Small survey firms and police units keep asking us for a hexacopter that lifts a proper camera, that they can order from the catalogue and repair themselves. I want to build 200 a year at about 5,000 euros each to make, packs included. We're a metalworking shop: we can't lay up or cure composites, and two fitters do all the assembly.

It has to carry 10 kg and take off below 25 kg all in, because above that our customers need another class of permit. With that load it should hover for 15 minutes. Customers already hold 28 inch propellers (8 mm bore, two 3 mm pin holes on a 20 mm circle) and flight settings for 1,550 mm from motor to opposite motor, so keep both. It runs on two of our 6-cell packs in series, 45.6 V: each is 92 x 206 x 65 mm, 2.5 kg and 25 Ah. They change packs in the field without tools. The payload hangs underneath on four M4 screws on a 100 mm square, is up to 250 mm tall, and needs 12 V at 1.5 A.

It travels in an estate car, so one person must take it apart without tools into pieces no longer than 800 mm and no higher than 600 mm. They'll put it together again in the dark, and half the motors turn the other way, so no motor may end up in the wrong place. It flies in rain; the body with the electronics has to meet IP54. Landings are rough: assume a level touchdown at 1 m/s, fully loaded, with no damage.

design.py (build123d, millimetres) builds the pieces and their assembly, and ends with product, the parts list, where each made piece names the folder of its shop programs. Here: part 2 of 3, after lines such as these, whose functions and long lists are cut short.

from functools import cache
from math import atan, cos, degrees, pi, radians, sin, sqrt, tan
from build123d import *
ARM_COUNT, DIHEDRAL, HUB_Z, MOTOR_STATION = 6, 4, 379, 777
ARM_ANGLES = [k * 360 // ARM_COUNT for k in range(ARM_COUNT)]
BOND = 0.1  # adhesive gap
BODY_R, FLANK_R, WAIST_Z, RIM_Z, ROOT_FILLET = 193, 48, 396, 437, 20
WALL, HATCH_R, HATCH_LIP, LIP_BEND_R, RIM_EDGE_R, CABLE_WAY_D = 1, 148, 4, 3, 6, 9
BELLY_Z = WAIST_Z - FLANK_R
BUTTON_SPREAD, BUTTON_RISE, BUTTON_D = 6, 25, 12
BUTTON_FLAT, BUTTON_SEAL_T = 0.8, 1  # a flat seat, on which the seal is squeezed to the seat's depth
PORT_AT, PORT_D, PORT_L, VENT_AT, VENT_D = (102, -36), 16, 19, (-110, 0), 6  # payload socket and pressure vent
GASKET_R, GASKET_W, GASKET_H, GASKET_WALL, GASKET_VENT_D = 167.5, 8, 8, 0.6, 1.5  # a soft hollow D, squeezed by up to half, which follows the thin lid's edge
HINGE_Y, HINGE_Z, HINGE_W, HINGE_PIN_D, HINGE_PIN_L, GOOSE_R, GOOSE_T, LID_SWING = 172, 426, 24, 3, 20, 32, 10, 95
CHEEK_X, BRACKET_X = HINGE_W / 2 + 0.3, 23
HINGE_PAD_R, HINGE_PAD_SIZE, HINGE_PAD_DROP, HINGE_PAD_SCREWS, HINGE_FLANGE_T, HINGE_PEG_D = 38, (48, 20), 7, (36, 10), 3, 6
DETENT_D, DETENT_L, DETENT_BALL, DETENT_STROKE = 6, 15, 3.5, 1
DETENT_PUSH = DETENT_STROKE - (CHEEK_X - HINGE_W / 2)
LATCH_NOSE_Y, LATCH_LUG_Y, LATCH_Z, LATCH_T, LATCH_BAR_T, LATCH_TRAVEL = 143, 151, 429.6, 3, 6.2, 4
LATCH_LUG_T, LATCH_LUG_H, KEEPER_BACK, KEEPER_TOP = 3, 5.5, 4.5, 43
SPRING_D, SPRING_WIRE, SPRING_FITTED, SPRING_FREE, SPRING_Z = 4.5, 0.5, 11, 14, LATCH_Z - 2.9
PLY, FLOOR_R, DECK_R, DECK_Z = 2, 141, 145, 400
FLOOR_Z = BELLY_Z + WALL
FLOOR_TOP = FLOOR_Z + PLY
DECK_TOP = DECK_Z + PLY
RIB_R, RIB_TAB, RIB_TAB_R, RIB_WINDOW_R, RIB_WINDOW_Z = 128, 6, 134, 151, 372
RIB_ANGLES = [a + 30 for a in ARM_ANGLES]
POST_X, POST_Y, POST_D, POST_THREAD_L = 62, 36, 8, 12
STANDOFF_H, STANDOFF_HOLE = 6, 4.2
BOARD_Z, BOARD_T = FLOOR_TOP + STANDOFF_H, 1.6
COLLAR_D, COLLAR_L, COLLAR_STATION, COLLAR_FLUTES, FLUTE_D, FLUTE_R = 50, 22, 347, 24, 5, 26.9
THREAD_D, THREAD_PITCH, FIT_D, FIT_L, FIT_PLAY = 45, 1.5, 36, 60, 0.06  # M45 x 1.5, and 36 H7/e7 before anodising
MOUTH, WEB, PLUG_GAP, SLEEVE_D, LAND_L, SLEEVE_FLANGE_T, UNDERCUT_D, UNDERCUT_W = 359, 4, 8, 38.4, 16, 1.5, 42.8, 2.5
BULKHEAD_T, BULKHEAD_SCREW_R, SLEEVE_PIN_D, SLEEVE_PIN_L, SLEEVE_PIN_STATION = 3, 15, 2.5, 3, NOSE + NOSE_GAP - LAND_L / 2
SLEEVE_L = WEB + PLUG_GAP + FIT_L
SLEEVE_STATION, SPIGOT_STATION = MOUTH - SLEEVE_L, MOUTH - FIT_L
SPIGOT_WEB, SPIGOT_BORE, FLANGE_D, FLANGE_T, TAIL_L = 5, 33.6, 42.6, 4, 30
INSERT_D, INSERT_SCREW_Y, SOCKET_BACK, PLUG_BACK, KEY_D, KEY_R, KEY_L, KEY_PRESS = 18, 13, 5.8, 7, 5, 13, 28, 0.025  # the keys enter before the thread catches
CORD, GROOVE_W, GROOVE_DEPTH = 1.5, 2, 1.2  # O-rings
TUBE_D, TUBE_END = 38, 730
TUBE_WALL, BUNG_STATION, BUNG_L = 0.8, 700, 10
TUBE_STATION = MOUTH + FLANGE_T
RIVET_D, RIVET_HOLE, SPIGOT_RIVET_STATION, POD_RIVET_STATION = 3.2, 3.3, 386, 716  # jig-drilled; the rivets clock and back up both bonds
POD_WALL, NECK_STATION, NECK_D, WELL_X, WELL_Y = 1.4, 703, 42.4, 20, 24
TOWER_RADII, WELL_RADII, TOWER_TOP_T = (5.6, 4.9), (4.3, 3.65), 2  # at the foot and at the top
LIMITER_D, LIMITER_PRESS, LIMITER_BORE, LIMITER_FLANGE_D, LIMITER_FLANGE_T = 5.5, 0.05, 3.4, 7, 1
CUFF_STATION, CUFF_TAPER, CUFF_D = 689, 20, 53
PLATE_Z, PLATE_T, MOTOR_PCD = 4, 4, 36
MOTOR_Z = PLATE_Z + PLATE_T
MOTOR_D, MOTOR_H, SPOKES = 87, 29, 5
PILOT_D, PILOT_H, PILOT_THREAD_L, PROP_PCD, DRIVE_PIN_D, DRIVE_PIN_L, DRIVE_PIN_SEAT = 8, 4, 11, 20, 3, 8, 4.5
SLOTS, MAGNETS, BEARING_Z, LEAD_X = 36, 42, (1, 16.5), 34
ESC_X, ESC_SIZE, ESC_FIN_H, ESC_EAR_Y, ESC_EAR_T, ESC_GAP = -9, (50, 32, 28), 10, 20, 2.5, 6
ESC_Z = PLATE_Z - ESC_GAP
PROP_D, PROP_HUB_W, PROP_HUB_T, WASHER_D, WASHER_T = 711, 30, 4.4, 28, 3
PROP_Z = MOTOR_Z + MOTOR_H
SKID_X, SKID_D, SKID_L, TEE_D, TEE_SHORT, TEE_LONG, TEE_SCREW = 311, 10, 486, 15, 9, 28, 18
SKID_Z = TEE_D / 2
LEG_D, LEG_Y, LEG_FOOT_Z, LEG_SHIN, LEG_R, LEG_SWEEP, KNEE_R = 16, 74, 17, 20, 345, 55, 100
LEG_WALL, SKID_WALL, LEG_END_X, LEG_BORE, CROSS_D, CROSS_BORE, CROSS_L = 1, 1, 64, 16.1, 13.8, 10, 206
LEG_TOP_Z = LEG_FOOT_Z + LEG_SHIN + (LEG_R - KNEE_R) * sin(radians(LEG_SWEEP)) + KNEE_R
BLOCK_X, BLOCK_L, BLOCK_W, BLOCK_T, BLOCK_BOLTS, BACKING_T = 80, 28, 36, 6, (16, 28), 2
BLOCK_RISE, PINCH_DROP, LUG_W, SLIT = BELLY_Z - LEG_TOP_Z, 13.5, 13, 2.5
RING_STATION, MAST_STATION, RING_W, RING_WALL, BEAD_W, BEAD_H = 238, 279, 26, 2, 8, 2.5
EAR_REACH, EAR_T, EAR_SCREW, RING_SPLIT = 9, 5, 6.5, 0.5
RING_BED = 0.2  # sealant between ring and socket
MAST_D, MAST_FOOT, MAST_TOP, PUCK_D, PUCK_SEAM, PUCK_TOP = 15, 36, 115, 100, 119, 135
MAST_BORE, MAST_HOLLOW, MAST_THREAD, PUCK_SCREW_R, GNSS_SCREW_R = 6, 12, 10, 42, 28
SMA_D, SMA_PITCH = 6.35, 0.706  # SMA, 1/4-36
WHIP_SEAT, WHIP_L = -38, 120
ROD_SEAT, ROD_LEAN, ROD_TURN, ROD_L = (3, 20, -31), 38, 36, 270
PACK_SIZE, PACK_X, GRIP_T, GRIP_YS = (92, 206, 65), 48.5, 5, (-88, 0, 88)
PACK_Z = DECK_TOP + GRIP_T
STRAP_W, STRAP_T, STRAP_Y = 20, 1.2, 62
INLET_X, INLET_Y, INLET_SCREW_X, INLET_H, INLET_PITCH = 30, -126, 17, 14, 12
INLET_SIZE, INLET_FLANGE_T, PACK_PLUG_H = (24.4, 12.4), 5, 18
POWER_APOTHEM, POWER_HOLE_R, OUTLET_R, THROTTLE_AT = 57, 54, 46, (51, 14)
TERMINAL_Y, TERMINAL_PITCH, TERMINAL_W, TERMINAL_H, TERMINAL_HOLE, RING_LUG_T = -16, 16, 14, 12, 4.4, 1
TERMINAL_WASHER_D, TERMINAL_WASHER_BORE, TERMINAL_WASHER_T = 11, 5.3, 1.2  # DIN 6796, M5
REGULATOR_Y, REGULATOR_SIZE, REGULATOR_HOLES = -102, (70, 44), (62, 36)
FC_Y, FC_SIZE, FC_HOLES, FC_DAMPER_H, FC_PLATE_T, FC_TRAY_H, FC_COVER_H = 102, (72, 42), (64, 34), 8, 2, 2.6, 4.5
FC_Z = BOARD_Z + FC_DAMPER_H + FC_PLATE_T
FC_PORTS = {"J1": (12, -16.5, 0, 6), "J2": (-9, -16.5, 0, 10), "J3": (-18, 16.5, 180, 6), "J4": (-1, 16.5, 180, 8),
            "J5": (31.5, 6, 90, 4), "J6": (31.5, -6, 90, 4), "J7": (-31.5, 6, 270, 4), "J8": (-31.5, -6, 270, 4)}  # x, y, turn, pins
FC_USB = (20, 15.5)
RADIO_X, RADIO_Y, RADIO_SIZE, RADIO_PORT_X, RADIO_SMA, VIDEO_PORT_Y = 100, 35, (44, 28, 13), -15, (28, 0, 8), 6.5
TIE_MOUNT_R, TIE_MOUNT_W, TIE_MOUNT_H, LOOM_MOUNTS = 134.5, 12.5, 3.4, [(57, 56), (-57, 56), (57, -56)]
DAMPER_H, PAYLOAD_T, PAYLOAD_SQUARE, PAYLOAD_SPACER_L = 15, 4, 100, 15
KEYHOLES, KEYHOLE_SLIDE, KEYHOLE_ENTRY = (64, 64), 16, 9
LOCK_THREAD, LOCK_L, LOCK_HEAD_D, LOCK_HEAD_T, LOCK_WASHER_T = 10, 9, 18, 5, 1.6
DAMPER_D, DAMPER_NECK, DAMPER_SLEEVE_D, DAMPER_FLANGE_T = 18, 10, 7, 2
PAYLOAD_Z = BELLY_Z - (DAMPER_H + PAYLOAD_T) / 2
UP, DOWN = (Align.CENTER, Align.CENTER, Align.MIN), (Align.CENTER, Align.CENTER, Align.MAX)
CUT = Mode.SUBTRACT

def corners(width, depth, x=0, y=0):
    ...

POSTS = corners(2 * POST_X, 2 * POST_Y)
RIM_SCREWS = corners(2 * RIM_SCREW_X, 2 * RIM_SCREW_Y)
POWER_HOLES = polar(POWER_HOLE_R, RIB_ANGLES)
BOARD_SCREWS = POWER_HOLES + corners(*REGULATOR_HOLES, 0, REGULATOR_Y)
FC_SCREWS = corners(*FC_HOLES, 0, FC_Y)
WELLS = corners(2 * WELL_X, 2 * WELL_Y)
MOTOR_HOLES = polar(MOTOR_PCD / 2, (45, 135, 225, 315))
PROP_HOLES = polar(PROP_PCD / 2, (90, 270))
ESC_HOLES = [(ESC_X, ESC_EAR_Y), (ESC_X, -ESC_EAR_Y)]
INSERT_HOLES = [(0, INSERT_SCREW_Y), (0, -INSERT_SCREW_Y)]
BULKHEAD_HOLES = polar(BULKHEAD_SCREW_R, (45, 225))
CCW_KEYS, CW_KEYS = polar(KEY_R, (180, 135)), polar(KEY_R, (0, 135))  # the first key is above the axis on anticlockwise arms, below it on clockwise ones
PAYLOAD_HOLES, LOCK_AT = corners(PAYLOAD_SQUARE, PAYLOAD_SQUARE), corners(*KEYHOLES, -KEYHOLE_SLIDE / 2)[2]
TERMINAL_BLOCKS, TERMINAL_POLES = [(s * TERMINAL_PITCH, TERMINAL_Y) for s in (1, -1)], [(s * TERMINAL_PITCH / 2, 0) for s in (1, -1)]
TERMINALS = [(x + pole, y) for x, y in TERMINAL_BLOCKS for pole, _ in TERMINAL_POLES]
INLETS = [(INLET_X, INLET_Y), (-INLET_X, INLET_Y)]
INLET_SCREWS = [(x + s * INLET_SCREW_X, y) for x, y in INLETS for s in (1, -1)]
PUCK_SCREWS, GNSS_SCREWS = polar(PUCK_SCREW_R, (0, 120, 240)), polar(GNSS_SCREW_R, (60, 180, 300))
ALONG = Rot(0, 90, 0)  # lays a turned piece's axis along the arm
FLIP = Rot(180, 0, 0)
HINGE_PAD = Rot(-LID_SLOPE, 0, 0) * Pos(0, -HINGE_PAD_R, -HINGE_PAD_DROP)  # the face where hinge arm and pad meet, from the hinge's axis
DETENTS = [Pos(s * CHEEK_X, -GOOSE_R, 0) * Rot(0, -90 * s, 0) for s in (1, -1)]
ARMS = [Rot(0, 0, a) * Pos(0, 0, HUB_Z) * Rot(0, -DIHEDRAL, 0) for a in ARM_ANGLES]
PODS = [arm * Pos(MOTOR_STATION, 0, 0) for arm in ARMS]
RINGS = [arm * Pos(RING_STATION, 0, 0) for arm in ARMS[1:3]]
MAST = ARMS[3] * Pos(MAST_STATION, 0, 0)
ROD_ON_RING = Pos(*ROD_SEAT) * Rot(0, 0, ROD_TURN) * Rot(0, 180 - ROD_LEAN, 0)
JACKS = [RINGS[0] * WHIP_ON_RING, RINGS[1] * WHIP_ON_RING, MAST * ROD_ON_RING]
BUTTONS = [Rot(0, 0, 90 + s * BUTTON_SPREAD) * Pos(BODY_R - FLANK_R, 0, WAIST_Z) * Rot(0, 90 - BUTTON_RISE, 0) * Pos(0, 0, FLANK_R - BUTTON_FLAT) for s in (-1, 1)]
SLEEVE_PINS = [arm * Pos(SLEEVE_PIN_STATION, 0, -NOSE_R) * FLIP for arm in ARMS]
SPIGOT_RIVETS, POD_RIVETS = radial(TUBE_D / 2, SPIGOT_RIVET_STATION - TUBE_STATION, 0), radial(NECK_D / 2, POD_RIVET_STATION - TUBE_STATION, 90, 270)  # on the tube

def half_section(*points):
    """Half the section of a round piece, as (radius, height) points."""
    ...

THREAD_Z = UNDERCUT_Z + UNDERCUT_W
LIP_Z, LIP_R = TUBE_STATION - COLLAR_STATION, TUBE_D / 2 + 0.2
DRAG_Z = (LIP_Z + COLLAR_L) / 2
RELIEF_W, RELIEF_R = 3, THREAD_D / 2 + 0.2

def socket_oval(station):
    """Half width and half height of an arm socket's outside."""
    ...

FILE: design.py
def ring_outline(station, side, boss=None, bead=0):
    """A ring half seen along the arm, before its seat is cut. side: 1 upper, -1 lower; boss: offset, height, width."""
    wide, high = socket_oval(station - RING_W / 2)
    with BuildSketch(mode=Mode.PRIVATE) as outline:
        Ellipse(wide + RING_WALL - 0.5, high + RING_WALL + bead)
        Rectangle(2 * (socket_oval(station)[0] + EAR_REACH), 2 * (RING_SPLIT + EAR_T))
        if boss:
            aside, tip, half = boss[0], boss[1], boss[2] / 2
            Polygon(*[(half + aside, 0), (half + aside, tip), (aside - half, tip), (-half, 0)][::side], align=None)
        with Locations((0, side * (RING_SPLIT + 50))):
            Rectangle(200, 100, mode=Mode.INTERSECT)
    return outline.sketch


def ring_blank(station, side, boss=None):
    with BuildPart(mode=Mode.PRIVATE) as half:
        wide, high = socket_oval(station - RING_W / 2)
        for x, rise in ((-BEAD_W * 0.8, -0.3), (-BEAD_W / 2, BEAD_H * 0.6), (0, BEAD_H), (BEAD_W / 2, BEAD_H * 0.6), (BEAD_W * 0.8, -0.3)):
            with BuildSketch(Plane.YZ.offset(x)):
                Ellipse(wide + RING_WALL - 1, high + RING_WALL + rise)
        loft()
        split(bisect_by=Plane.XY.offset(side * RING_SPLIT), keep=Keep.TOP if side > 0 else Keep.BOTTOM)
        extrude(Plane.YZ * ring_outline(station, side, boss), amount=RING_W / 2, both=True)
        for x in (-RING_W, RING_W):
            with BuildSketch(Plane.YZ.offset(x)):
                Ellipse(*(v + RING_BED for v in socket_oval(station + x)))
        loft(mode=CUT)
    return half.part


def ear_holes(station):
    return [(0, s * (socket_oval(station)[0] + EAR_SCREW)) for s in (1, -1)]


MAST_BOSS, WHIP_BOSS, ROD_BOSS = (0, MAST_FOOT, 17), (0, WHIP_SEAT, 13), (ROD_SEAT[1] - 1, -37, 16)


def make_ring_top():
    blank = ring_blank(RING_STATION, 1)
    with BuildPart() as half:
        add(blank)
        with Locations(ear_holes(RING_STATION)):
            Hole(1.45)
    return half.part


def make_ring_bottom():
    blank = ring_blank(RING_STATION, -1, WHIP_BOSS)
    with BuildPart() as half:
        add(blank)
        with Locations(ear_holes(RING_STATION)):
            Hole(1.25)
        Hole(SMA_D / 2)
    return half.part


def make_mast_ring_top():
    blank = ring_blank(MAST_STATION, 1, MAST_BOSS)
    with BuildPart() as half:
        add(blank)
        with Locations(ear_holes(MAST_STATION)):
            Hole(1.45)
        Hole(MAST_THREAD / 2)
    return half.part


def make_mast_ring_bottom():
    blank = ring_blank(MAST_STATION, -1, ROD_BOSS)
    with BuildPart() as half:
        add(blank)
        with Locations(ear_holes(MAST_STATION)):
            Hole(1.25)
        split(bisect_by=Plane(ROD_ON_RING), keep=Keep.BOTTOM)
        with Locations(ROD_ON_RING):
            Hole(SMA_D / 2, 18)
    return half.part


MAST_L = MAST_TOP - MAST_FOOT
MAST_OUTSIDE = [(3.8, -13), (4.2, -12.6), (4.2, -8.8), (MAST_THREAD / 2, -8), (MAST_THREAD / 2, -2), (4.2, -2), (4.2, 0), (MAST_D / 2, 0),
                (MAST_D / 2, MAST_L - 0.5), (MAST_D / 2 - 0.5, MAST_L)]


def make_mast():
    r, bore = MAST_HOLLOW / 2, MAST_BORE / 2
    with BuildPart() as mast:
        revolve(half_section(*MAST_OUTSIDE, (r, MAST_L), (r, r), (bore, r - (r - bore) * tan(radians(20))), (bore, MAST_OUTSIDE[0][1])), Axis.Z)
    return mast.part


def make_puck_base():
    r, seat = PUCK_D / 2, MAST_TOP - PUCK_SEAM
    with BuildPart() as base:
        revolve(half_section((MAST_D / 2 + BOND, seat), (MAST_D / 2 + BOND, seat - 11.5), (MAST_D / 2 + 0.6, seat - 12), (10, seat - 12), (12, -6), (r - 3, -4.5), (r, -2), (r, 0),
                             (r - 1.5, 0), (r - 1.5, 1.5), (r - 2.7, 1.5), (r - 2.7, -2), (r - 4, -3.2), (11, -4.5), (9, -2.5), (5.5, -2.5), (5.5, seat)), Axis.Z)
        with Locations((0, 0, -4.4)), PolarLocations(28, 6, 30):  # ribs
            Box(40, 2, 5.8, align=UP)
        with Locations(PUCK_SCREWS):
            Cylinder(3.4, 5, align=DOWN)
            Hole(1.2)
            with Locations((0, 0, -2)):
                Cylinder(2.3, 5, align=DOWN, mode=CUT)
        with Locations([(x, y, 2) for x, y in GNSS_SCREWS]):
            Cylinder(2.6, 6.5, align=DOWN)
            Hole(0.85, 5.8)
    return base.part


def make_puck_cap():
    r, top = PUCK_D / 2, PUCK_TOP - PUCK_SEAM
    with BuildPart() as cap:
        with BuildSketch(Plane.XZ) as section:
            with BuildLine():
                Polyline((r - 1.3, 4), (r - 1.3, 0), (r, 0), (r, 5))
                TangentArc((0, top), (r, 5), tangent=(1, 0))
                TangentArc((0, top - 1.3), (r - 1.3, 4), tangent=(1, 0))
                Line((0, top), (0, top - 1.3))
            make_face()
            fillet(section.vertices().sort_by_distance((r, 5, 0))[0], 3)
        revolve(axis=Axis.Z)
        with Locations(PUCK_SCREWS):
            Cylinder(2.6, 7.2, align=UP)
            Hole(0.85, 5.4)
    return cap.part


# ======== Payload mount, boards and their case

def make_payload_plate(lock_hole=LOCK_THREAD):
    """A payload bolts to four spacers that reach below the dampers, or hangs by a shoe of 84 x 80 x 3 with four studs of 5, heads 8, in the keyholes."""
    with BuildPart() as plate:
        with BuildSketch():
            RectangleRounded(2 * POST_X + 24, PAYLOAD_SQUARE + 14, 20)
            RectangleRounded(100, 38, 10, mode=CUT)
            with PolarLocations(38, 2, 90):
                RectangleRounded(22, 30, 6, mode=CUT)
            with Locations(corners(*KEYHOLES)):
                SlotCenterToCenter(KEYHOLE_SLIDE, 5.2, mode=CUT)
                with Locations((-KEYHOLE_SLIDE / 2, 0)):
                    Circle(KEYHOLE_ENTRY / 2, mode=CUT)
            for spots, d in ((POSTS, DAMPER_NECK), (PAYLOAD_HOLES, 4.3), ([LOCK_AT], lock_hole)):
                with Locations(spots):
                    Circle(d / 2, mode=CUT)
        extrude(amount=PAYLOAD_T)
    return plate.part


LOCK_OUTSIDE = [(LOCK_THREAD / 2 - 0.7, -LOCK_L), (LOCK_THREAD / 2, 0.7 - LOCK_L), (LOCK_THREAD / 2, -1.5), (4.2, -1.5), (4.2, 0),
                (LOCK_HEAD_D / 2 - 0.5, 0), (LOCK_HEAD_D / 2, 0.5), (LOCK_HEAD_D / 2, LOCK_HEAD_T)]


def make_lock_screw():
    """It fills one keyhole's entry once the studs are home; its shank bars the shoe's way back, and its knurled head clamps the shoe's edge."""
    with BuildPart() as screw:
        revolve(half_section((0, -LOCK_L), *LOCK_OUTSIDE, (0, LOCK_HEAD_T)), Axis.Z)
    return screw.part


def make_damper_sleeve():
    r, foot = DAMPER_SLEEVE_D / 2, -DAMPER_FLANGE_T
    with BuildPart() as sleeve:
        revolve(half_section((2.1, foot), (DAMPER_D / 2, foot), (DAMPER_D / 2, 0), (r, 0), (r, DAMPER_H - 0.3), (r - 0.3, DAMPER_H), (2.1, DAMPER_H)), Axis.Z)
    return sleeve.part


def make_power_board():
    with BuildPart() as board:
        with BuildSketch() as outline:
            RegularPolygon(POWER_APOTHEM, ARM_COUNT, major_radius=False, rotation=30)
            fillet(outline.vertices(), 10)
            with Locations(POWER_HOLES):
                Circle(1.6, mode=CUT)
            with Locations(TERMINALS):
                Circle(TERMINAL_HOLE / 2, mode=CUT)
        extrude(amount=BOARD_T)
    return board.part


def plain_board(size, holes):
    with BuildPart() as board:
        with BuildSketch():
            RectangleRounded(*size, 3)
            with Locations(corners(*holes)):
                Circle(1.6, mode=CUT)
        extrude(amount=BOARD_T)
    return board.part


def make_regulator_board():
    return plain_board(REGULATOR_SIZE, REGULATOR_HOLES)


def make_flight_board():
    return plain_board(FC_SIZE, FC_HOLES)


def make_inertia_plate():
    """With it the flight controller weighs 80 g, and swings on its four gel dampers at 24 Hz, below the rotors' 41."""
    with BuildPart() as plate:
        with BuildSketch():
            RectangleRounded(*(size + 3.6 for size in FC_SIZE), 4.8)
            with Locations(corners(*FC_HOLES)):
                Circle(1.7, mode=CUT)
        extrude(amount=FC_PLATE_T)
    return plate.part


def make_controller_tray():
    wide, deep = FC_SIZE
    with BuildPart() as tray:
        with BuildSketch():
            RectangleRounded(wide + 3.6, deep + 3.6, 4.8)
        extrude(amount=FC_TRAY_H + BOARD_T - 0.2)
        with BuildSketch(Plane.XY.offset(1.2)):
            RectangleRounded(wide + 0.6, deep + 0.6, 3.3)
        extrude(amount=5, mode=CUT)
        with Locations(corners(*FC_HOLES)):
            Cylinder(3.3, FC_TRAY_H, align=UP)
            Hole(1.7)
    return tray.part


def make_controller_cover():
    wide, deep = FC_SIZE
    with BuildPart() as cover:
        with BuildSketch():
            RectangleRounded(wide + 3.6, deep + 3.6, 4.8)
        extrude(amount=FC_COVER_H)
        with BuildSketch():
            RectangleRounded(wide + 0.6, deep + 0.6, 3.3)
        extrude(amount=FC_COVER_H - 1.2, mode=CUT)
        with Locations(corners(*FC_HOLES)):
            Cylinder(3.3, FC_COVER_H, align=UP)
            Hole(1.7)
        for x, y, turn, pins in FC_PORTS.values():  # windows for JST GH sockets
            with Locations(Pos(x, y) * Rot(0, 0, turn)):
                Box(1.25 * pins + 5.5, 7.6, 3 * FC_COVER_H, mode=CUT)
        with Locations(FC_USB):  # micro USB, reached through the deck's front window
            Box(12, 7.6, 3 * FC_COVER_H, mode=CUT)
    return cover.part


def make_grip_pad():
    with BuildPart() as pad:
        with BuildSketch():
            RectangleRounded(180, 14, 3)
        extrude(amount=GRIP_T)
    return pad.part


# ======== Bought: the outrunner

def make_motor_base():
    with BuildPart() as base:
        revolve(half_section((10.5, 0), (23, 0), (23, 5), (28, 5), (28, 18), (26.5, 18), (26.5, 7.5), (13, 7.5), (13, 21.5), (10.5, 21.5),
                             (10.5, BEARING_Z[1]), (9.5, BEARING_Z[1]), (9.5, BEARING_Z[0] + 5), (10.5, BEARING_Z[0] + 5)), Axis.Z)
        with Locations((0, 0, 7)), PolarLocations(20, 6):
            Box(15, 2, 10, align=UP)
        with Locations((LEAD_X - 5, 0, 0)):
            Box(16, 13, 5, align=UP)
        with Locations(MOTOR_HOLES):
            Hole(2, 7)
    return base.part


def make_motor_stator():
    with BuildPart() as stator:
        with BuildSketch(Plane.XY.offset(8)):
            Circle(30)
            with PolarLocations(34.5, SLOTS):
                Rectangle(10, 2.4)
            with PolarLocations(39.5, SLOTS):
                Rectangle(1.4, 5.4)
            Circle(28, mode=CUT)
        extrude(amount=10)
    return stator.part


def make_motor_winding():
    with BuildPart() as winding:
        with Locations((0, 0, 5.5)):
            Cylinder(33, 1.5, align=UP)
            Hole(30.2, 2)
        with Locations((0, 0, 13)), PolarLocations(34.5, SLOTS):
            Box(8.2, 4.7, 13)
            Box(8.2, 2.4, 10, mode=CUT)
    return winding.part


def make_motor_bell():
    r, tip = MOTOR_D / 2, MOTOR_H + PILOT_H
    with BuildPart() as bell:
        revolve(half_section((r, 19), (r, 21.5), (r - 2, 22), (15, MOTOR_H - 0.5), (14, MOTOR_H), (PILOT_D / 2, MOTOR_H), (PILOT_D / 2, tip - 0.4), (PILOT_D / 2 - 0.4, tip), (0, tip),
                             (0, 0.2), (7.3, 0.2), (7.3, 1), (6, 1), (6, 21.5), (7.3, 21.5), (7.3, 22.2), (14, 22.2), (15, 26), (r - 2.5, 20.3), (r - 2.5, 19)), Axis.Z)
        with BuildSketch(Plane.XY.offset(19)) as vents:
            Circle(r - 3)
            Circle(17, mode=CUT)
            with PolarLocations(0, SPOKES, 46):
                Polygon((10, -4), (50, -9), (50, 9), (10, 4), align=None, mode=CUT)
            fillet(vents.vertices(), 2)
        extrude(amount=12, mode=CUT)
        with Locations([(x, y, MOTOR_H) for x, y in PROP_HOLES]):
            Hole((DRIVE_PIN_D - KEY_PRESS) / 2, DRIVE_PIN_SEAT)  # blind
        with Locations((0, 0, tip)):
            Hole(2.5, PILOT_THREAD_L)
    return bell.part


def make_motor_magnets():  # on their steel ring
    with BuildPart() as ring:
        with BuildSketch(Plane.XY.offset(7)):
            Circle(MOTOR_D / 2)
            Circle(MOTOR_D / 2 - 1.2, mode=CUT)
            with PolarLocations(41.6, MAGNETS):
                Rectangle(1.8, 4.8)
        extrude(amount=12)
    return ring.part


def plain_ring(outside, bore, height):
    with BuildPart() as ring:
        Cylinder(outside / 2, height, align=UP)
        Hole(bore / 2)
    return ring.part


def make_bearing_outer():  # 6801
    return plain_ring(21, 15, 5)


def make_bearing_inner():  # 6801
    return plain_ring(14.9, 12, 5)


# ======== Bought: electrics

def make_speed_controller():
    with BuildPart() as esc:
        Box(*ESC_SIZE, align=DOWN)
        fillet(esc.edges().filter_by(Axis.Z), 1)
        with Locations((0, 0, -ESC_SIZE[2])), GridLocations(0, 4.3, 1, 7):
            Box(ESC_SIZE[0], 3.2, ESC_FIN_H, align=UP, mode=CUT)
        with GridLocations(0, 2 * ESC_EAR_Y, 1, 2):
            Box(8, 9, ESC_EAR_T, align=DOWN)
            Hole(1.7)
    return esc.part


def make_controller_spacer():  # keeps the motor's heat off the controller
    return plain_ring(6, 3.2, ESC_GAP)


def make_terminal_block():
    with BuildPart() as block:
        Box(2 * TERMINAL_PITCH - 0.4, TERMINAL_W, TERMINAL_H + 6, align=UP)
        with Locations(TERMINAL_POLES):
            Cylinder(TERMINAL_HOLE / 2 - 0.1, BOARD_T + 1.5, align=DOWN)
            with Locations((0, 0, TERMINAL_H)):
                Box(TERMINAL_PITCH - 2.8, TERMINAL_W, 6, align=UP, mode=CUT)
                Hole(2.5, 9)
    return block.part


def connector_flange():
    with BuildSketch(mode=Mode.PRIVATE) as flange:
        Circle(10)
        SlotCenterToCenter(2 * INSERT_SCREW_Y, 7, rotation=90)
        with Locations(INSERT_HOLES):
            Circle(1.45, mode=CUT)
    return flange.sketch


POWER_PINS, SIGNAL_PINS = [(0, 3.6), (0, -3.6)], [(4.5, 0), (-4.5, 0)]


def make_arm_socket():
    with BuildPart() as socket:
        extrude(connector_flange(), amount=2)
        Cylinder(INSERT_D / 2 - 0.2, 2 * SOCKET_BACK)
        for spots, d in ((POWER_PINS, 3.5), (SIGNAL_PINS, 1)):
            with Locations([(x, y, -1) for x, y in spots]):
                Cylinder(d / 2, 10, align=UP, mode=CUT)
    return socket.part


def make_arm_plug():
    with BuildPart() as plug:
        extrude(connector_flange(), amount=-2)
        Cylinder(INSERT_D / 2 - 0.2, PLUG_BACK, align=UP)
        with BuildSketch(Plane.XZ):
            with Locations((INSERT_D / 2, SPIGOT_WEB / 2)):
                Rectangle(2 * GROOVE_DEPTH, GROOVE_W)
        revolve(axis=Axis.Z, mode=CUT)
        for spots, d in ((POWER_PINS, 3.5), (SIGNAL_PINS, 1)):
            with Locations(spots):
                Cylinder(d / 2, PLUG_GAP, align=DOWN)
    return plug.part


def make_battery():
    with BuildPart() as pack:
        Box(*PACK_SIZE, align=UP)
        fillet(pack.edges(), 4)
    return pack.part


def make_battery_strap():
    high = PACK_Z + PACK_SIZE[2] - DECK_Z
    with BuildPart() as strap:
        with BuildSketch(Plane.XZ) as loop:
            with Locations((0, high / 2)):
                Rectangle(PACK_SIZE[0], high)
            fillet(loop.vertices().group_by(Axis.Y)[-1], 4)
            inside = loop.face()
            offset(amount=STRAP_T)
            add(inside, mode=CUT)
        extrude(amount=STRAP_W / 2, both=True)
    return strap.part


def make_battery_socket():  # shrouded pins
    with BuildPart() as socket:
        with BuildSketch(Plane.XY.offset(-INLET_FLANGE_T)):
            RectangleRounded(*INLET_SIZE, 3)
        extrude(amount=INLET_H + INLET_FLANGE_T)
        with BuildSketch():
            SlotCenterToCenter(2 * INLET_SCREW_X, 9)
            with GridLocations(2 * INLET_SCREW_X, 0, 2, 1):
                Circle(1.5, mode=CUT)
        extrude(amount=-INLET_FLANGE_T)
        with BuildSketch(Plane.XY.offset(INLET_H)):
            RectangleRounded(*(size - 2.2 for size in INLET_SIZE), 1.9)
            with GridLocations(INLET_PITCH, 0, 2, 1):
                Circle(4, mode=CUT)
        extrude(amount=-11, mode=CUT)
    return socket.part


def make_battery_plug():  # the pack's live contacts are sunk
    with BuildPart() as plug:
        with BuildSketch():
            RectangleRounded(*INLET_SIZE, 3)
        extrude(amount=PACK_PLUG_H)
        with BuildSketch():
            RectangleRounded(*(size - 2.4 for size in INLET_SIZE), 1.8)
            with GridLocations(INLET_PITCH, 0, 2, 1):
                Circle(4, mode=CUT)
        extrude(amount=-10.5)
    return plug.part


def make_radio(ports=((0, 4),)):
    with BuildPart() as radio:
        Box(*RADIO_SIZE, align=UP)
        fillet(radio.edges().filter_by(Axis.Z), 2)
        with Locations((6, 0, RADIO_SIZE[2])), GridLocations(0, 4, 1, 6):
            Box(26, 2, 3, mode=CUT)
        for y, pins in ports:
            with Locations((RADIO_PORT_X, y, RADIO_SIZE[2])):
                Box(4.6, 1.25 * pins + 1.8, 3.2, align=DOWN, mode=CUT)  # JST GH
        with Locations(Pos(*RADIO_SMA) * ALONG):
            Cylinder(SMA_D / 2, 6, align=DOWN)
    return radio.part


def make_video_link():  # supply and serial port; Ethernet from the payload
    return make_radio(((VIDEO_PORT_Y, 5), (-VIDEO_PORT_Y, 4)))


def make_gnss_module():
    with BuildPart() as module:
        Cylinder(33, BOARD_T, align=UP)
        Box(35, 35, BOARD_T + 5, align=UP)
        with Locations(GNSS_SCREWS):
            Hole(1.2)
    return module.part


def make_antenna_jack():
    with BuildPart() as jack:
        revolve(half_section((0, -15), (2, -15), (2, -6), (SMA_D / 2, -6), (SMA_D / 2, 8), (0, 8)), Axis.Z)
        with BuildSketch():
            RegularPolygon(4, 6, major_radius=False)
        extrude(amount=2)
    return jack.part


def make_antenna_nut():
    with BuildPart() as nut:
        revolve(half_section((SMA_D / 2, 0), (5.5, 0), (6, 0.5), (6, 12), (5, 16), (0, 16), (0, 7), (SMA_D / 2, 7)), Axis.Z)
    return nut.part


def aerial(length, tip_r):
    with BuildPart() as rod:
        Cone(5, tip_r, length - 18, align=UP)
        fillet(rod.edges().sort_by(Axis.Z)[-1], 2)
    return rod.part


def make_rod_antenna():
    return aerial(ROD_L, 4)


def make_whip_antenna():
    return aerial(WHIP_L, 3)


def make_button():
    with BuildPart() as button:
        revolve(half_section((0, -16), (5, -16), (5, -11), (BUTTON_D / 2, -11), (BUTTON_D / 2, 0), (7.5, 0), (7.5, 1), (6, 2.5), (4.5, 2.5), (4.3, 3.5), (0, 3.5)), Axis.Z)
    return button.part


def make_lock_washer():
    return plain_ring(LOCK_HEAD_D, LOCK_THREAD + 0.5, LOCK_WASHER_T)


def make_terminal_washer():  # conical, drawn pressed flat; it keeps the lug pressed as the joint settles and warms
    return plain_ring(TERMINAL_WASHER_D, TERMINAL_WASHER_BORE, TERMINAL_WASHER_T)


def make_button_seal():
    return plain_ring(15, BUTTON_D, BUTTON_SEAL_T)


def hex_nut(d, flats, height):
    with BuildPart() as nut:
        with BuildSketch():
            RegularPolygon(flats / 2, 6, major_radius=False)
            Circle(d / 2, mode=CUT)
        extrude(amount=height)
    return nut.part


def make_button_nut():
    return hex_nut(BUTTON_D, 14, 2)


def make_payload_socket():  # M12 A, 8 contacts, with its own seal under the flange
    with BuildPart() as socket:
        revolve(half_section((0, PORT_L), (3.5, PORT_L), (3.5, 15), (PORT_D / 2, 15), (PORT_D / 2, 0), (10, 0), (10, -4), (6, -4), (6, 5), (4.2, 5), (4.2, -3.5), (0, -3.5)), Axis.Z)
    return socket.part


def make_payload_socket_nut():
    return hex_nut(PORT_D, 19, 3)


# ======== Bought: small parts

def make_vent():
    with BuildPart() as patch:
        Cylinder(VENT_D + 1, 0.4, align=UP)
    return patch.part


def make_tie_mount():
    with BuildPart() as mount:
        Box(TIE_MOUNT_W, TIE_MOUNT_W, 1.2, align=UP)
        Box(6.5, 5, TIE_MOUNT_H, align=UP)
        with Locations((0, 0, 1.2)):
            Box(3.2, 5, 1.3, align=UP, mode=CUT)
    return mount.part


def make_skid_cap():
    with BuildPart() as cap:
        Cylinder(SKID_D / 2 + 0.25, 3, align=UP)
        fillet(cap.edges().sort_by(Axis.Z)[-1], 2)
        Cylinder(SKID_D / 2 - SKID_WALL + 0.2, 10, align=DOWN)
        chamfer(cap.edges().sort_by(Axis.Z)[0], 0.8)
    return cap.part


def make_payload_damper():
    bore, neck, r = DAMPER_SLEEVE_D / 2, DAMPER_NECK / 2, DAMPER_D / 2
    with BuildPart() as damper:
        revolve(half_section((bore, 0), (neck, 0), (neck, PAYLOAD_T / 2), (r, PAYLOAD_T / 2), (r - 1, DAMPER_H / 2), (bore, DAMPER_H / 2)), Axis.Z)
    return damper.part


def make_payload_spacer():
    return hex_nut(4, 7, PAYLOAD_SPACER_L)


def make_controller_damper():
    with BuildPart() as damper:
        revolve(half_section((0, -4), (1.5, -4), (1.5, 0), (4, 0), (4, 1.5), (3.2, FC_DAMPER_H / 2), (4, FC_DAMPER_H - 1.5), (4, FC_DAMPER_H), (1.5, FC_DAMPER_H), (1.5, 4), (0, 4)), Axis.Z)
    return damper.part


def make_standoff():
    with BuildPart() as standoff:
        Cylinder(2.8, STANDOFF_H, align=UP)
        Cylinder(STANDOFF_HOLE / 2 + 0.02, 1.5, align=DOWN)
        Hole(1.5)
    return standoff.part


def o_ring(bore):
    with BuildPart() as ring:
        Torus((bore + CORD) / 2, CORD / 2)
    return ring.part


def make_spigot_seal():
    return o_ring(33.5)


def make_plug_seal():
    return o_ring(15.5)


def make_tube_bung():  # as squeezed by 30% between tube and lead
    return plain_ring(TUBE_D - 2 * TUBE_WALL + 0.2, 7.9, BUNG_L)


def make_collar_ring():
    return o_ring(37.5)


def dowel(d, length):
    with BuildPart() as pin:
        Cylinder(d / 2, length, align=UP)
        chamfer(pin.edges().filter_by(GeomType.CIRCLE), 0.3)
    return pin.part


def make_key_pin():
    return dowel(KEY_D, KEY_L)


def make_drive_pin():
    return dowel(DRIVE_PIN_D, DRIVE_PIN_L)


def make_sleeve_pin():  # clocks the sleeve in the body; drawn over its ridges
    r = SLEEVE_PIN_D / 2 + 0.02
    with BuildPart() as pin:
        revolve(half_section((0, -SLEEVE_PIN_L), (r - 0.3, -SLEEVE_PIN_L), (r, 0.5 - SLEEVE_PIN_L), (r, 0), (2.2, 0), (2.2, 1.5), (0, 1.5)), Axis.Z)
        fillet(pin.edges().filter_by(GeomType.CIRCLE).sort_by(Axis.Z)[-1], 1.4)
    return pin.part


def blind_rivet(grip):
    """As set; its closed end keeps water out."""
    r = RIVET_D / 2
    with BuildPart() as rivet:
        revolve(half_section((0, -grip - 4), (r, -grip - 4), (2.3, -grip - 1.2), (2.3, -grip - 0.4), (r, -grip - 0.1), (r, 0), (3.2, 0), (3.2, 1.1), (0.9, 1.1), (0.9, 0), (0, 0)), Axis.Z)
        fillet(rivet.edges().filter_by(GeomType.CIRCLE).group_by(Axis.Z)[-1].sort_by(SortBy.RADIUS)[-1], 1)
    return rivet.part


def make_spigot_rivet():
    return blind_rivet((TUBE_D - SPIGOT_BORE) / 2)


def make_pod_rivet():
    return blind_rivet((NECK_D - TUBE_D) / 2 + TUBE_WALL)

def make_detent():  # ball plunger
    with BuildPart() as body:
        Cylinder(DETENT_D / 2, DETENT_L, align=DOWN)
        chamfer(body.edges().filter_by(GeomType.CIRCLE), 0.5)
        Hole(DETENT_BALL / 2 - 0.07, 1)  # rolled in, keeps the ball
        with Locations((0, 0, -0.2)):
            Cylinder(DETENT_BALL / 2 + 0.05, 9, align=DOWN, mode=CUT)
        with BuildSketch(Plane.XY.offset(-DETENT_L)):
            RegularPolygon(1.5, 6, major_radius=False)
        extrude(amount=2.4, mode=CUT)
    return body.part


def make_detent_ball():
    with BuildPart() as ball:
        Sphere(DETENT_BALL / 2)
    return ball.part


def make_hinge_pin():
    return dowel(HINGE_PIN_D, HINGE_PIN_L)


SCREWS = {"Connector screw": ("ISO7380", 2.5, 6), "Motor screw": ("ISO10642", 4, 10), "Controller screw": ("ISO4762", 3, 12), "Pod screw": ("ISO4762", 3, 8),
          "Propeller screw": ("ISO4762", 5, 12), "Spacer screw": ("ISO7380", 4, 12), "Leg bolt": ("ISO7380", 4, 12), "Pinch screw": ("ISO4762", 4, 12), "Tee screw": ("TAPPING", 2.2, 6.5),
          "Payload bolt": ("ISO4762", 4, 30), "Deck screw": ("ISO7380", 4, 12), "Board screw": ("ISO7380", 3, 6), "Case screw": ("ISO7380", 3, 14),
          "Inlet screw": ("ISO7380", 3, 6), "Rim screw": ("TAPPING", 2.9, 9.5), "Ring screw": ("ISO4762", 2.5, 10), "Puck screw": ("TAPPING", 2.2, 6.5),
          "Bulkhead screw": ("ISO10642", 3, 8), "Terminal screw": ("ISO7380", 5, 10), "Lid screw": ("TAPPING", 2.9, 9.5)}


def make_screw(standard, d, length):
    with BuildPart() as screw:
        Cylinder(d / 2, length, align=DOWN)
        chamfer(screw.edges().sort_by(Axis.Z)[0], d * (0.38 if standard == "TAPPING" else 0.12))
        if standard == "ISO4762":
            top = d
            Cylinder(0.75 * d + 0.5, top, align=UP)
            chamfer(screw.edges().sort_by(Axis.Z)[-1], 0.1 * d)
        elif standard == "ISO10642":
            top = 0
            Cone(d / 2, 1.12 * d, 0.62 * d, align=DOWN)
        else:
            top = d * (0.55 if standard == "ISO7380" else 0.83)
            Cylinder(0.95 * d, top, align=UP)
            fillet(screw.edges().sort_by(Axis.Z)[-1], 0.47 * d)
        with BuildSketch(Plane.XY.offset(top)):
            if standard == "TAPPING":
                Rectangle(0.9 * d, 0.2 * d)
                Rectangle(0.2 * d, 0.9 * d)
            else:
                RegularPolygon(d * (0.4 if standard == "ISO4762" else 0.32), 6, major_radius=False)
        extrude(amount=-0.4 * d, mode=CUT)
    return screw.part


if __name__ == "__main__":
    part = {name[5:]: make() for name, make in list(globals().items()) if name.startswith("make_") and make.__module__ == __name__ and make is not make_screw}
    screw = {name: make_screw(*size) for name, size in SCREWS.items()}

    def on(places, spots, z, turn=Location()):
        return [place * Pos(x, y, z) * turn for place in places for x, y in spots]

    def level(spots, z, turn=Location()):
        return on([Location()], spots, z, turn)

    def at_station(station):
        return [arm * Pos(station, 0, 0) * ALONG for arm in ARMS]

    motors = on(PODS, [(0, 0)], MOTOR_Z)
    bearings = [motor * Pos(0, 0, z) for motor in motors for z in BEARING_Z]
    sides = [Rot(0, 0, 0), Rot(0, 0, 180)]
    legs = [side * Pos(0, y, 0) for side in sides for y in (LEG_Y, -LEG_Y)]
    leg_sockets = [leg * Pos(BLOCK_X, 0, LEG_TOP_Z) * Rot(0, 0, 180 * (1 - k % 2)) for k, leg in enumerate(legs)]
    hinge, latch, puck = Pos(0, HINGE_Y, HINGE_Z), Pos(0, -LATCH_NOSE_Y, LATCH_Z), MAST * Pos(0, 0, PUCK_SEAM)
    radios = [Pos(x, y, FLOOR_TOP) * Rot(0, 0, turn) for (x, y), turn in zip(corners(2 * RADIO_X, 2 * RADIO_Y), (0, 180, 180))]
    tie_mounts = [Rot(0, 0, a) * Pos(TIE_MOUNT_R, 0, FLOOR_TOP) for a in ARM_ANGLES] + level(LOOM_MOUNTS, FLOOR_TOP, Rot(0, 0, 90))
    ear_z, case_top, terminal_z = RING_SPLIT + EAR_T, FC_Z + FC_TRAY_H + BOARD_T + FC_COVER_H, BOARD_Z + BOARD_T + TERMINAL_H

    assembly = Compound(children=[
        Location() * part["lower_shell"],  # Lower shell-1
        Location() * part["upper_shell"],  # Upper shell-1
        *[p * part["bulkhead"] for p in at_station(SLEEVE_STATION - BULKHEAD_T)],  # Bulkhead
        *[p * screw["Bulkhead screw"] for p in on(at_station(SLEEVE_STATION - BULKHEAD_T), BULKHEAD_HOLES, 0, FLIP)],  # Bulkhead screw
        Pos(0, 0, FLOOR_Z) * part["floor"],  # Floor-1
        *[Rot(0, 0, a) * Pos(RIB_R, PLY / 2, FLOOR_TOP) * Rot(90, 0, 0) * part["rib"] for a in RIB_ANGLES],  # Rib
        *[p * part["standoff"] for p in level(BOARD_SCREWS + FC_SCREWS, FLOOR_TOP)],  # Standoff
        *[p * part["deck_post"] for p in level(POSTS, FLOOR_TOP)],  # Deck post
        Pos(0, 0, DECK_Z) * part["deck"],  # Deck-1
        *[p * screw["Deck screw"] for p in level(POSTS, DECK_TOP)],  # Deck screw
        Pos(*VENT_AT, FLOOR_Z) * part["vent"],  # Vent-1
        *[p * part["tie_mount"] for p in tie_mounts],  # Tie mount

        Location() * part["lid"],  # Lid-1
        Pos(0, 0, RIM_Z) * part["lid_gasket"],  # Lid gasket-1
        hinge * part["hinge_bracket"],  # Hinge bracket-1
        hinge * part["hinge_arm"],  # Hinge arm-1
        *[hinge * side * Pos(BRACKET_X - HINGE_PIN_L, 0, 0) * ALONG * part["hinge_pin"] for side in sides],  # Hinge pin
        *[hinge * p * part["detent"] for p in DETENTS],  # Detent
        *[hinge * p * Pos(0, 0, DETENT_STROKE - DETENT_PUSH - DETENT_BALL / 2) * part["detent_ball"] for p in DETENTS],  # Detent ball
        hinge * part["hinge_pad"],  # Hinge pad-1
        *[p * screw["Lid screw"] for p in on([hinge * HINGE_PAD], corners(*HINGE_PAD_SCREWS), -HINGE_FLANGE_T, FLIP)],  # Lid screw
        latch * part["latch"],  # Latch-1
        latch * part["latch_housing"],  # Latch housing-1
        latch * part["keeper"],  # Keeper-1
        Pos(0, -LATCH_LUG_Y - LATCH_LUG_T, SPRING_Z) * Rot(90, 0, 0) * part["latch_spring"],  # Latch spring-1
        *[p * screw["Rim screw"] for p in level(RIM_SCREWS, RIM_Z)],  # Rim screw

        *[p * part["sleeve_ccw"] for p in at_station(SLEEVE_STATION)[0::2]],  # Sleeve CCW
        *[p * part["sleeve_cw"] for p in at_station(SLEEVE_STATION)[1::2]],  # Sleeve CW
        *[p * part["sleeve_pin"] for p in SLEEVE_PINS],  # Sleeve pin
        *[p * Pos(x, y, 0) * part["key_pin"] for p, keys in zip(at_station(SPIGOT_STATION + SPIGOT_WEB - KEY_L), 3 * [CCW_KEYS, CW_KEYS]) for x, y in keys],  # Key pin
        *[p * part["arm_socket"] for p in at_station(SLEEVE_STATION + WEB)],  # Arm socket
        *[p * part["spigot_ccw"] for p in at_station(SPIGOT_STATION)[0::2]],  # Spigot CCW
        *[p * part["spigot_cw"] for p in at_station(SPIGOT_STATION)[1::2]],  # Spigot CW
        *[p * part["spigot_seal"] for p in at_station(SPIGOT_STATION + SPIGOT_WEB / 2)],  # Spigot seal
        *[p * part["arm_plug"] for p in at_station(SPIGOT_STATION)],  # Arm plug
        *[p * part["plug_seal"] for p in at_station(SPIGOT_STATION + SPIGOT_WEB / 2)],  # Plug seal
        *[p * screw["Connector screw"] for p in on(at_station(SLEEVE_STATION + WEB), INSERT_HOLES, 2) + on(at_station(SPIGOT_STATION), INSERT_HOLES, -2, FLIP)],  # Connector screw
        *[p * part["collar"] for p in at_station(COLLAR_STATION)],  # Collar
        *[p * part["collar_ring"] for p in at_station(COLLAR_STATION + DRAG_Z)],  # Collar ring
        *[p * part["arm_tube"] for p in at_station(TUBE_STATION)],  # Arm tube
        *[p * at * part["spigot_rivet"] for p in at_station(TUBE_STATION) for at in SPIGOT_RIVETS],  # Spigot rivet
        *[p * at * part["pod_rivet"] for p in at_station(TUBE_STATION) for at in POD_RIVETS],  # Pod rivet
        *[p * part["tube_bung"] for p in at_station(BUNG_STATION)],  # Tube bung
        *[p * part["neck_cuff"] for p in at_station(CUFF_STATION)],  # Neck cuff
        *[p * part["pod"] for p in PODS],  # Pod
        *[p * part["compression_limiter"] for p in on(PODS, WELLS, PLATE_Z)],  # Compression limiter
        *[p * Pos(0, 0, PLATE_Z) * part["motor_plate"] for p in PODS],  # Motor plate
        *[p * screw["Pod screw"] for p in on(PODS, WELLS, PLATE_Z - TOWER_TOP_T - LIMITER_FLANGE_T, FLIP)],  # Pod screw
        *[p * screw["Motor screw"] for p in on(PODS, MOTOR_HOLES, PLATE_Z, FLIP)],  # Motor screw
        *[p * part["controller_spacer"] for p in on(PODS, ESC_HOLES, ESC_Z)],  # Controller spacer
        *[p * Pos(ESC_X, 0, ESC_Z) * part["speed_controller"] for p in PODS],  # Speed controller
        *[p * screw["Controller screw"] for p in on(PODS, ESC_HOLES, ESC_Z - ESC_EAR_T, FLIP)],  # Controller screw
        *[p * part["motor_base"] for p in motors],  # Motor base
        *[p * part["motor_stator"] for p in motors],  # Motor stator
        *[p * part["motor_winding"] for p in motors],  # Motor winding
        *[p * part["motor_bell"] for p in motors],  # Motor bell
        *[p * part["motor_magnets"] for p in motors],  # Motor magnets
        *[p * part["bearing_outer"] for p in bearings],  # Bearing outer
        *[p * part["bearing_inner"] for p in bearings],  # Bearing inner
        *[p * Pos(0, 0, PROP_Z) * part["propeller_ccw"] for p in PODS[0::2]],  # Propeller CCW
        *[p * Pos(0, 0, PROP_Z) * part["propeller_cw"] for p in PODS[1::2]],  # Propeller CW
        *[p * Pos(0, 0, PROP_Z + PROP_HUB_T) * part["propeller_washer"] for p in PODS],  # Propeller washer
        *[p * screw["Propeller screw"] for p in on(PODS, [(0, 0)], PROP_Z + PROP_HUB_T + WASHER_T)],  # Propeller screw
        *[p * part["drive_pin"] for p in on(PODS, PROP_HOLES, PROP_Z - DRIVE_PIN_SEAT)],  # Drive pin

        *[p * Pos(SKID_X, 0, LEG_FOOT_Z) * part["leg"] for p in legs],  # Leg
        *[p * Pos(-CROSS_L / 2, 0, LEG_TOP_Z) * ALONG * part["cross_tube"] for p in legs[:2]],  # Cross tube
        *[p * part["leg_socket"] for p in leg_sockets],  # Leg socket
        *[p * Pos(0, -LUG_W / 2, -PINCH_DROP) * Rot(90, 0, 0) * screw["Pinch screw"] for p in leg_sockets],  # Pinch screw
        *[p * Pos(BLOCK_X, 0, FLOOR_TOP) * part["backing_plate"] for p in legs],  # Backing plate
        *[p * screw["Leg bolt"] for p in on(legs, corners(*BLOCK_BOLTS, BLOCK_X), FLOOR_TOP + BACKING_T)],  # Leg bolt
        *[p * Pos(SKID_X, 0, SKID_Z) * part["tee"] for p in legs],  # Tee
        *[p * Pos(SKID_X - TEE_D / 2 - 0.1, -TEE_SCREW, SKID_Z) * Rot(0, -90, 0) * screw["Tee screw"] for p in legs],  # Tee screw
        *[p * Pos(SKID_X, 0, SKID_Z) * part["skid"] for p in sides],  # Skid
        *[p * Pos(SKID_X, s * SKID_L / 2, SKID_Z) * Rot(-90 * s, 0, 0) * part["skid_cap"] for p in sides for s in (1, -1)],  # Skid cap

        *[p * part["ring_top"] for p in RINGS],  # Ring top
        *[p * part["ring_bottom"] for p in RINGS],  # Ring bottom
        MAST * part["mast_ring_top"],  # Mast ring top-1
        MAST * part["mast_ring_bottom"],  # Mast ring bottom-1
        *[p * screw["Ring screw"] for p in on(RINGS, ear_holes(RING_STATION), ear_z) + on([MAST], ear_holes(MAST_STATION), ear_z)],  # Ring screw
        *[p * part["antenna_jack"] for p in JACKS],  # Antenna jack
        *[p * Pos(0, 0, 2) * part["antenna_nut"] for p in JACKS],  # Antenna nut
        *[p * Pos(0, 0, 18) * part["whip_antenna"] for p in JACKS[:2]],  # Whip antenna
        JACKS[2] * Pos(0, 0, 18) * part["rod_antenna"],  # Rod antenna-1
        MAST * Pos(0, 0, MAST_FOOT) * part["mast"],  # Mast-1
        puck * part["puck_base"],  # Puck base-1
        puck * part["puck_cap"],  # Puck cap-1
        puck * Pos(0, 0, 2) * part["gnss_module"],  # GNSS module-1
        *[p * screw["Puck screw"] for p in on([puck], GNSS_SCREWS, 2 + BOARD_T) + on([puck], PUCK_SCREWS, -2, FLIP)],  # Puck screw

        Pos(0, 0, BOARD_Z) * part["power_board"],  # Power board-1
        *[p * part["terminal_block"] for p in level(TERMINAL_BLOCKS, BOARD_Z + BOARD_T)],  # Terminal block
        *[p * part["terminal_washer"] for p in level(TERMINALS, terminal_z + RING_LUG_T)],  # Terminal washer
        *[p * screw["Terminal screw"] for p in level(TERMINALS, terminal_z + RING_LUG_T + TERMINAL_WASHER_T)],  # Terminal screw
        Pos(0, REGULATOR_Y, BOARD_Z) * part["regulator_board"],  # Regulator board-1
        *[p * screw["Board screw"] for p in level(BOARD_SCREWS, BOARD_Z + BOARD_T)],  # Board screw
        *[p * part["controller_damper"] for p in level(FC_SCREWS, BOARD_Z)],  # Controller damper
        Pos(0, FC_Y, FC_Z - FC_PLATE_T) * part["inertia_plate"],  # Inertia plate-1
        Pos(0, FC_Y, FC_Z) * part["controller_tray"],  # Controller tray-1
        Pos(0, FC_Y, FC_Z + FC_TRAY_H) * part["flight_board"],  # Flight board-1
        Pos(0, FC_Y, case_top - FC_COVER_H) * part["controller_cover"],  # Controller cover-1
        *[p * screw["Case screw"] for p in level(FC_SCREWS, case_top)],  # Case screw
        radios[0] * part["video_link"],  # Video link-1
        radios[1] * part["radio"],  # Command receiver-1
        radios[2] * part["radio"],  # Telemetry radio-1
        *[p * Pos(0, 0, BUTTON_FLAT) * part["button"] for p in BUTTONS],  # Button
        *[p * part["button_seal"] for p in BUTTONS],  # Button seal
        *[p * Pos(0, 0, -WALL - 0.05) * FLIP * part["button_nut"] for p in BUTTONS],  # Button nut

        *[Pos(0, y, DECK_TOP) * part["grip_pad"] for y in GRIP_YS],  # Grip pad
        *[Pos(x, 0, PACK_Z) * part["battery"] for x in (PACK_X, -PACK_X)],  # Battery
        *[p * part["battery_strap"] for p in level(corners(2 * PACK_X, 2 * STRAP_Y), DECK_Z)],  # Battery strap
        *[p * part["battery_socket"] for p in level(INLETS, DECK_Z)],  # Battery socket
        *[p * screw["Inlet screw"] for p in level(INLET_SCREWS, DECK_TOP)],  # Inlet screw
        *[p * part["battery_plug"] for p in level(INLETS, DECK_Z + INLET_H)],  # Battery plug

        Pos(0, 0, PAYLOAD_Z) * part["payload_plate"],  # Payload plate-1
        Pos(*LOCK_AT, PAYLOAD_Z) * FLIP * part["lock_washer"],  # Lock washer-1
        Pos(*LOCK_AT, PAYLOAD_Z - LOCK_WASHER_T) * FLIP * part["lock_screw"],  # Lock screw-1
        *[p * part["payload_spacer"] for p in level(PAYLOAD_HOLES, PAYLOAD_Z, FLIP)],  # Payload spacer
        *[p * screw["Spacer screw"] for p in level(PAYLOAD_HOLES, PAYLOAD_Z + PAYLOAD_T)],  # Spacer screw
        *[p * part["payload_damper"] for turn in (Location(), FLIP) for p in level(POSTS, BELLY_Z - DAMPER_H / 2, turn)],  # Payload damper
        *[p * part["damper_sleeve"] for p in level(POSTS, BELLY_Z - DAMPER_H)],  # Damper sleeve
        *[p * screw["Payload bolt"] for p in level(POSTS, BELLY_Z - DAMPER_H - DAMPER_FLANGE_T, FLIP)],  # Payload bolt
        Pos(*PORT_AT, BELLY_Z) * part["payload_socket"],  # Payload socket-1
        Pos(*PORT_AT, FLOOR_Z) * part["payload_socket_nut"],  # Payload socket nut-1
    ])

    # ---- Pieces

    def made(name, material, finish, **more):
        return {name: {"folder": name.lower().replace(" ", "_"), "material": material, "finish": finish, **more}}

    def bought(name, sold_as, material, finish, grams, *threads):
        return {name: {"bought": sold_as, "material": material, "finish": finish, "grams": grams, **({"threads": threads} if threads else {})}}

    def thread(male, d, pitch, z0, z1, x=0, y=0):
        return {"male": male, "d": d, "pitch": pitch, "from": [x, y, z0], "to": [x, y, z1]}

    ALLOY, HARD_ALLOY, LAMINATE = "aluminium 6061-T6", "aluminium 7075-T6", "phenolic laminate"
    RED, BLACK, CARBON, SILVER = "#d01414 paint", "black plastic", "#333335 plastic", "#d4d4d6 paint"
    MOTOR = "brushless outrunner motor 8110, 100 KV, 36N42P, 48 V 1200 W"
    ARM_LINK, PACK_LINK, ANTENNA = "blind-mate connector pair, 2 x 60 A + 2 signal, 500 V", "keyed anti-spark connector pair, flange with brass inserts, 110 A, 300 A peak, 500 V", "sheathed dipole antenna with SMA plug"
    RIVET, PLUNGER = "blind rivet 3.2 x 8, dome, closed end, aluminium, grip 2 to 3.5", "ball plunger M6 x 15, socket, with nylon locking patch, stainless steel, 7 to 14 N"
    pieces = {
        **made("Lower shell", "aluminium 5052-H32", RED), **made("Upper shell", "aluminium 5052-H32", RED),
        **made("Bulkhead", ALLOY, "aluminium"), **made("Inertia plate", "stainless steel 304", "stainless steel"),
        **made("Floor", LAMINATE, CARBON), **made("Rib", LAMINATE, CARBON), **made("Deck", LAMINATE, CARBON),
        **made("Arm tube", HARD_ALLOY, RED), **made("Leg", HARD_ALLOY, "black anodised"), **made("Skid", HARD_ALLOY, "black anodised"),
        **made("Pod", "PA6-GF30", RED), **made("Neck cuff", "PA6-GF30", RED),
        **made("Cross tube", HARD_ALLOY, "black anodised"), **made("Deck post", ALLOY, "aluminium"), **made("Lid", "PC", BLACK),
        **made("Grip pad", "foam", "black"),  # self-adhesive closed-cell EPDM
        **made("Hinge bracket", "PA12", BLACK, threads=[{"male": False, "d": DETENT_D, "pitch": 1, "from": [s * (CHEEK_X + DETENT_L), -GOOSE_R, 0], "to": [s * CHEEK_X, -GOOSE_R, 0]} for s in (1, -1)]),
        **made("Hinge arm", "PA12", BLACK), **made("Hinge pad", "PA12", BLACK), **made("Latch housing", "PA12", RED), **made("Keeper", "PA12", BLACK),
        **made("Latch", ALLOY, "aluminium"), **made("Latch spring", "stainless steel 304", "stainless steel"),
        **made("Sleeve CCW", ALLOY, "black anodised", threads=[thread(True, THREAD_D, THREAD_PITCH, THREAD_Z, SLEEVE_L)]),
        **made("Sleeve CW", ALLOY, "black anodised", threads=[thread(True, THREAD_D, THREAD_PITCH, THREAD_Z, SLEEVE_L)]),
        **made("Collar", ALLOY, "black anodised", threads=[thread(False, THREAD_D, THREAD_PITCH, 0, LIP_Z - RELIEF_W)]),
        **made("Spigot CCW", ALLOY, "black anodised"), **made("Spigot CW", ALLOY, "black anodised"),
        **made("Motor plate", ALLOY, "aluminium"), **made("Compression limiter", ALLOY, "aluminium"),
        **made("Propeller washer", HARD_ALLOY, "dark grey anodised"), **made("Leg socket", ALLOY, "black anodised"), **made("Backing plate", ALLOY, "aluminium"),
        **made("Tee", "PA12", CARBON), **made("Ring top", ALLOY, "aluminium"), **made("Ring bottom", ALLOY, "aluminium"), **made("Mast ring bottom", ALLOY, "aluminium"),
        **made("Mast ring top", ALLOY, "aluminium", threads=[thread(False, MAST_THREAD, 1, MAST_FOOT, MAST_FOOT - 9)]),
        **made("Mast", ALLOY, "aluminium", threads=[thread(True, MAST_THREAD, 1, -2, -8.8)]),
        **made("Puck base", "PA12", SILVER), **made("Puck cap", "PA12", SILVER), **made("Controller tray", "PA12", BLACK), **made("Controller cover", "PA12", BLACK),
        **made("Power board", "FR4", "green"), **made("Regulator board", "FR4", "green"), **made("Flight board", "FR4", "green"),
        **made("Payload plate", ALLOY, "black anodised", threads=[thread(False, LOCK_THREAD, 1, 0, PAYLOAD_T, *LOCK_AT)]), **made("Damper sleeve", ALLOY, "aluminium"),
        **made("Lock screw", ALLOY, "black anodised", threads=[thread(True, LOCK_THREAD, 1, -1.5, -LOCK_L)]),
        **bought("Propeller CCW", "carbon fibre propeller 28 x 9.2 inch, anticlockwise, balanced", "carbon fibre", CARBON, 90),
        **bought("Propeller CW", "carbon fibre propeller 28 x 9.2 inch, clockwise, balanced", "carbon fibre", CARBON, 90),
        **bought("Motor base", MOTOR, "aluminium", "black anodised", 42, *(thread(False, 4, 0.7, 0, 7, *p) for p in MOTOR_HOLES)),
        **bought("Motor bell", MOTOR, "aluminium", "dark grey anodised", 34, thread(False, 5, 0.8, MOTOR_H + PILOT_H, MOTOR_H + PILOT_H - PILOT_THREAD_L)),
        **bought("Motor stator", MOTOR, "electrical steel", "steel", 84), **bought("Motor winding", MOTOR, "copper", "silver", 52),
        **bought("Motor magnets", MOTOR, "steel", "blackened steel", 46),
        **bought("Bearing outer", MOTOR, "steel", "steel", 4), **bought("Bearing inner", MOTOR, "steel", "steel", 2),
        **bought("Speed controller", "potted brushless speed controller, 12S, 60 A, finned case, with leads", "aluminium", "black anodised", 76),
        **bought("Controller spacer", "round spacer M3 x 6, bore 3.2, outside 6, stainless steel", "stainless steel", "stainless steel", 0.95),
        **bought("Terminal block", "barrier terminal block for circuit boards, 2 poles M5, pitch 16, 300 V, 100 A", "brass", BLACK, 20,
                 *(thread(False, 5, 0.8, TERMINAL_H, TERMINAL_H - 9, *p) for p in TERMINAL_POLES)),
        **bought("Terminal washer", "conical spring washer M5, DIN 6796, 5.3 x 11 x 1.2", "zinc steel", "zinc steel", 0.7),
        **bought("Arm socket", ARM_LINK, "PA6", "yellow plastic", 7), **bought("Arm plug", ARM_LINK, "PA6", "yellow plastic", 7),
        **bought("Battery", "lithium polymer battery pack 6S HV, 22.8 V 25 Ah, with protection board and thermistor", "PVC", "dark blue plastic", 2525),
        **bought("Battery socket", PACK_LINK, "PA6", BLACK, 14, *(thread(False, 3, 0.5, 0, -INLET_FLANGE_T, s * INLET_SCREW_X) for s in (1, -1))),
        **bought("Battery plug", PACK_LINK, "PA6", "yellow plastic", 14),
        **bought("Battery strap", "hook-and-loop strap 20 x 400", "fabric", "black", 6),
        **bought("Video link", "digital video transmitter module with Ethernet input, 12 V 2.5 W", "aluminium", "black anodised", 35),
        **bought("Command receiver", "radio control receiver module 5 V 0.5 W", "aluminium", "black anodised", 25),
        **bought("Telemetry radio", "telemetry radio module 5 V 1 W", "aluminium", "black anodised", 30),
        **bought("GNSS module", "GNSS receiver module with patch antenna and compass, 5 V 0.5 W, with lead", "FR4", "green", 35),
        **bought("Antenna jack", "SMA bulkhead jack for RG178", "brass", "nickel", 3, thread(True, SMA_D, SMA_PITCH, 0, -6), thread(True, SMA_D, SMA_PITCH, 2, 8)),
        **bought("Antenna nut", ANTENNA, "brass", "nickel", 6, thread(False, SMA_D, SMA_PITCH, 0, 7)),
        **bought("Rod antenna", ANTENNA, "ABS", CARBON, 20), **bought("Whip antenna", ANTENNA, "ABS", CARBON, 7),
        **bought("Button", "sealed push button 12 mm, momentary changeover contact, lit, 24 V 0.2 A, with leads", "stainless steel", "stainless steel", 8, thread(True, BUTTON_D, 0.75, 0, -11)),
        **bought("Button seal", "sealing washer 12 x 15 x 1", "rubber EPDM", "black rubber", 0.2),
        **bought("Button nut", "panel nut M12 x 0.75", "brass", "nickel", 1, thread(False, BUTTON_D, 0.75, 0, 2)),
        **bought("Payload socket", "sealed circular connector M12 A, 8 female contacts, panel, front mount, 30 V, 2 A", "brass", "nickel", 21, thread(True, PORT_D, 1.5, 0, 15)),
        **bought("Payload socket nut", "panel nut M16 x 1.5", "brass", "nickel", 2.8, thread(False, PORT_D, 1.5, 0, 3)),
        **bought("Lid gasket", f"self-adhesive hollow D-profile seal {GASKET_W} x {GASKET_H}, wall {GASKET_WALL}, silicone 40 Shore A, by the metre", "silicone", "black rubber", 19),
        **bought("Vent", "self-adhesive membrane vent 14", "PET", "white", 0.1),
        **bought("Tie mount", "self-adhesive cable tie mount 12.5 x 12.5", "PA6", BLACK, 0.3),
        **bought("Skid cap", "rubber end plug for tube 10 x 1", "rubber EPDM", "black rubber", 1),
        **bought("Payload damper", "stepped anti-vibration bush 18 x 7.5 for a 10 mm hole", "rubber NR", "black rubber", 1.4),
        **bought("Lock washer", "polyamide washer 10.5 x 18 x 1.6", "PA6", BLACK, 0.3),
        **bought("Payload spacer", "hexagon standoff M4 x 15, female-female, 7 across flats, stainless steel", "stainless steel", "stainless steel", 3.9,
                 thread(False, 4, 0.7, 0, PAYLOAD_SPACER_L)),
        **bought("Controller damper", "silicone gel bobbin damper 8 x 8, 0.45 N/mm, M3 stud and insert", "silicone", "blue", 1.2, thread(True, 3, 0.5, 0, -4), thread(False, 3, 0.5, FC_DAMPER_H, 4)),
        **bought("Standoff", "broaching standoff M3 x 6 for laminate, knurled shank", "steel", "zinc steel", 0.9, thread(False, 3, 0.5, STANDOFF_H, -1.5)),
        **bought("Spigot seal", "ORING 33.5x1.5", "silicone", "red", 0.2), **bought("Collar ring", "ORING 37.5x1.5", "rubber EPDM", "black rubber", 0.2),
        **bought("Plug seal", "ORING 15.5x1.5", "silicone", "red", 0.1), **bought("Tube bung", "closed-cell EPDM foam cable bung for a 36 bore", "foam", "black", 1),
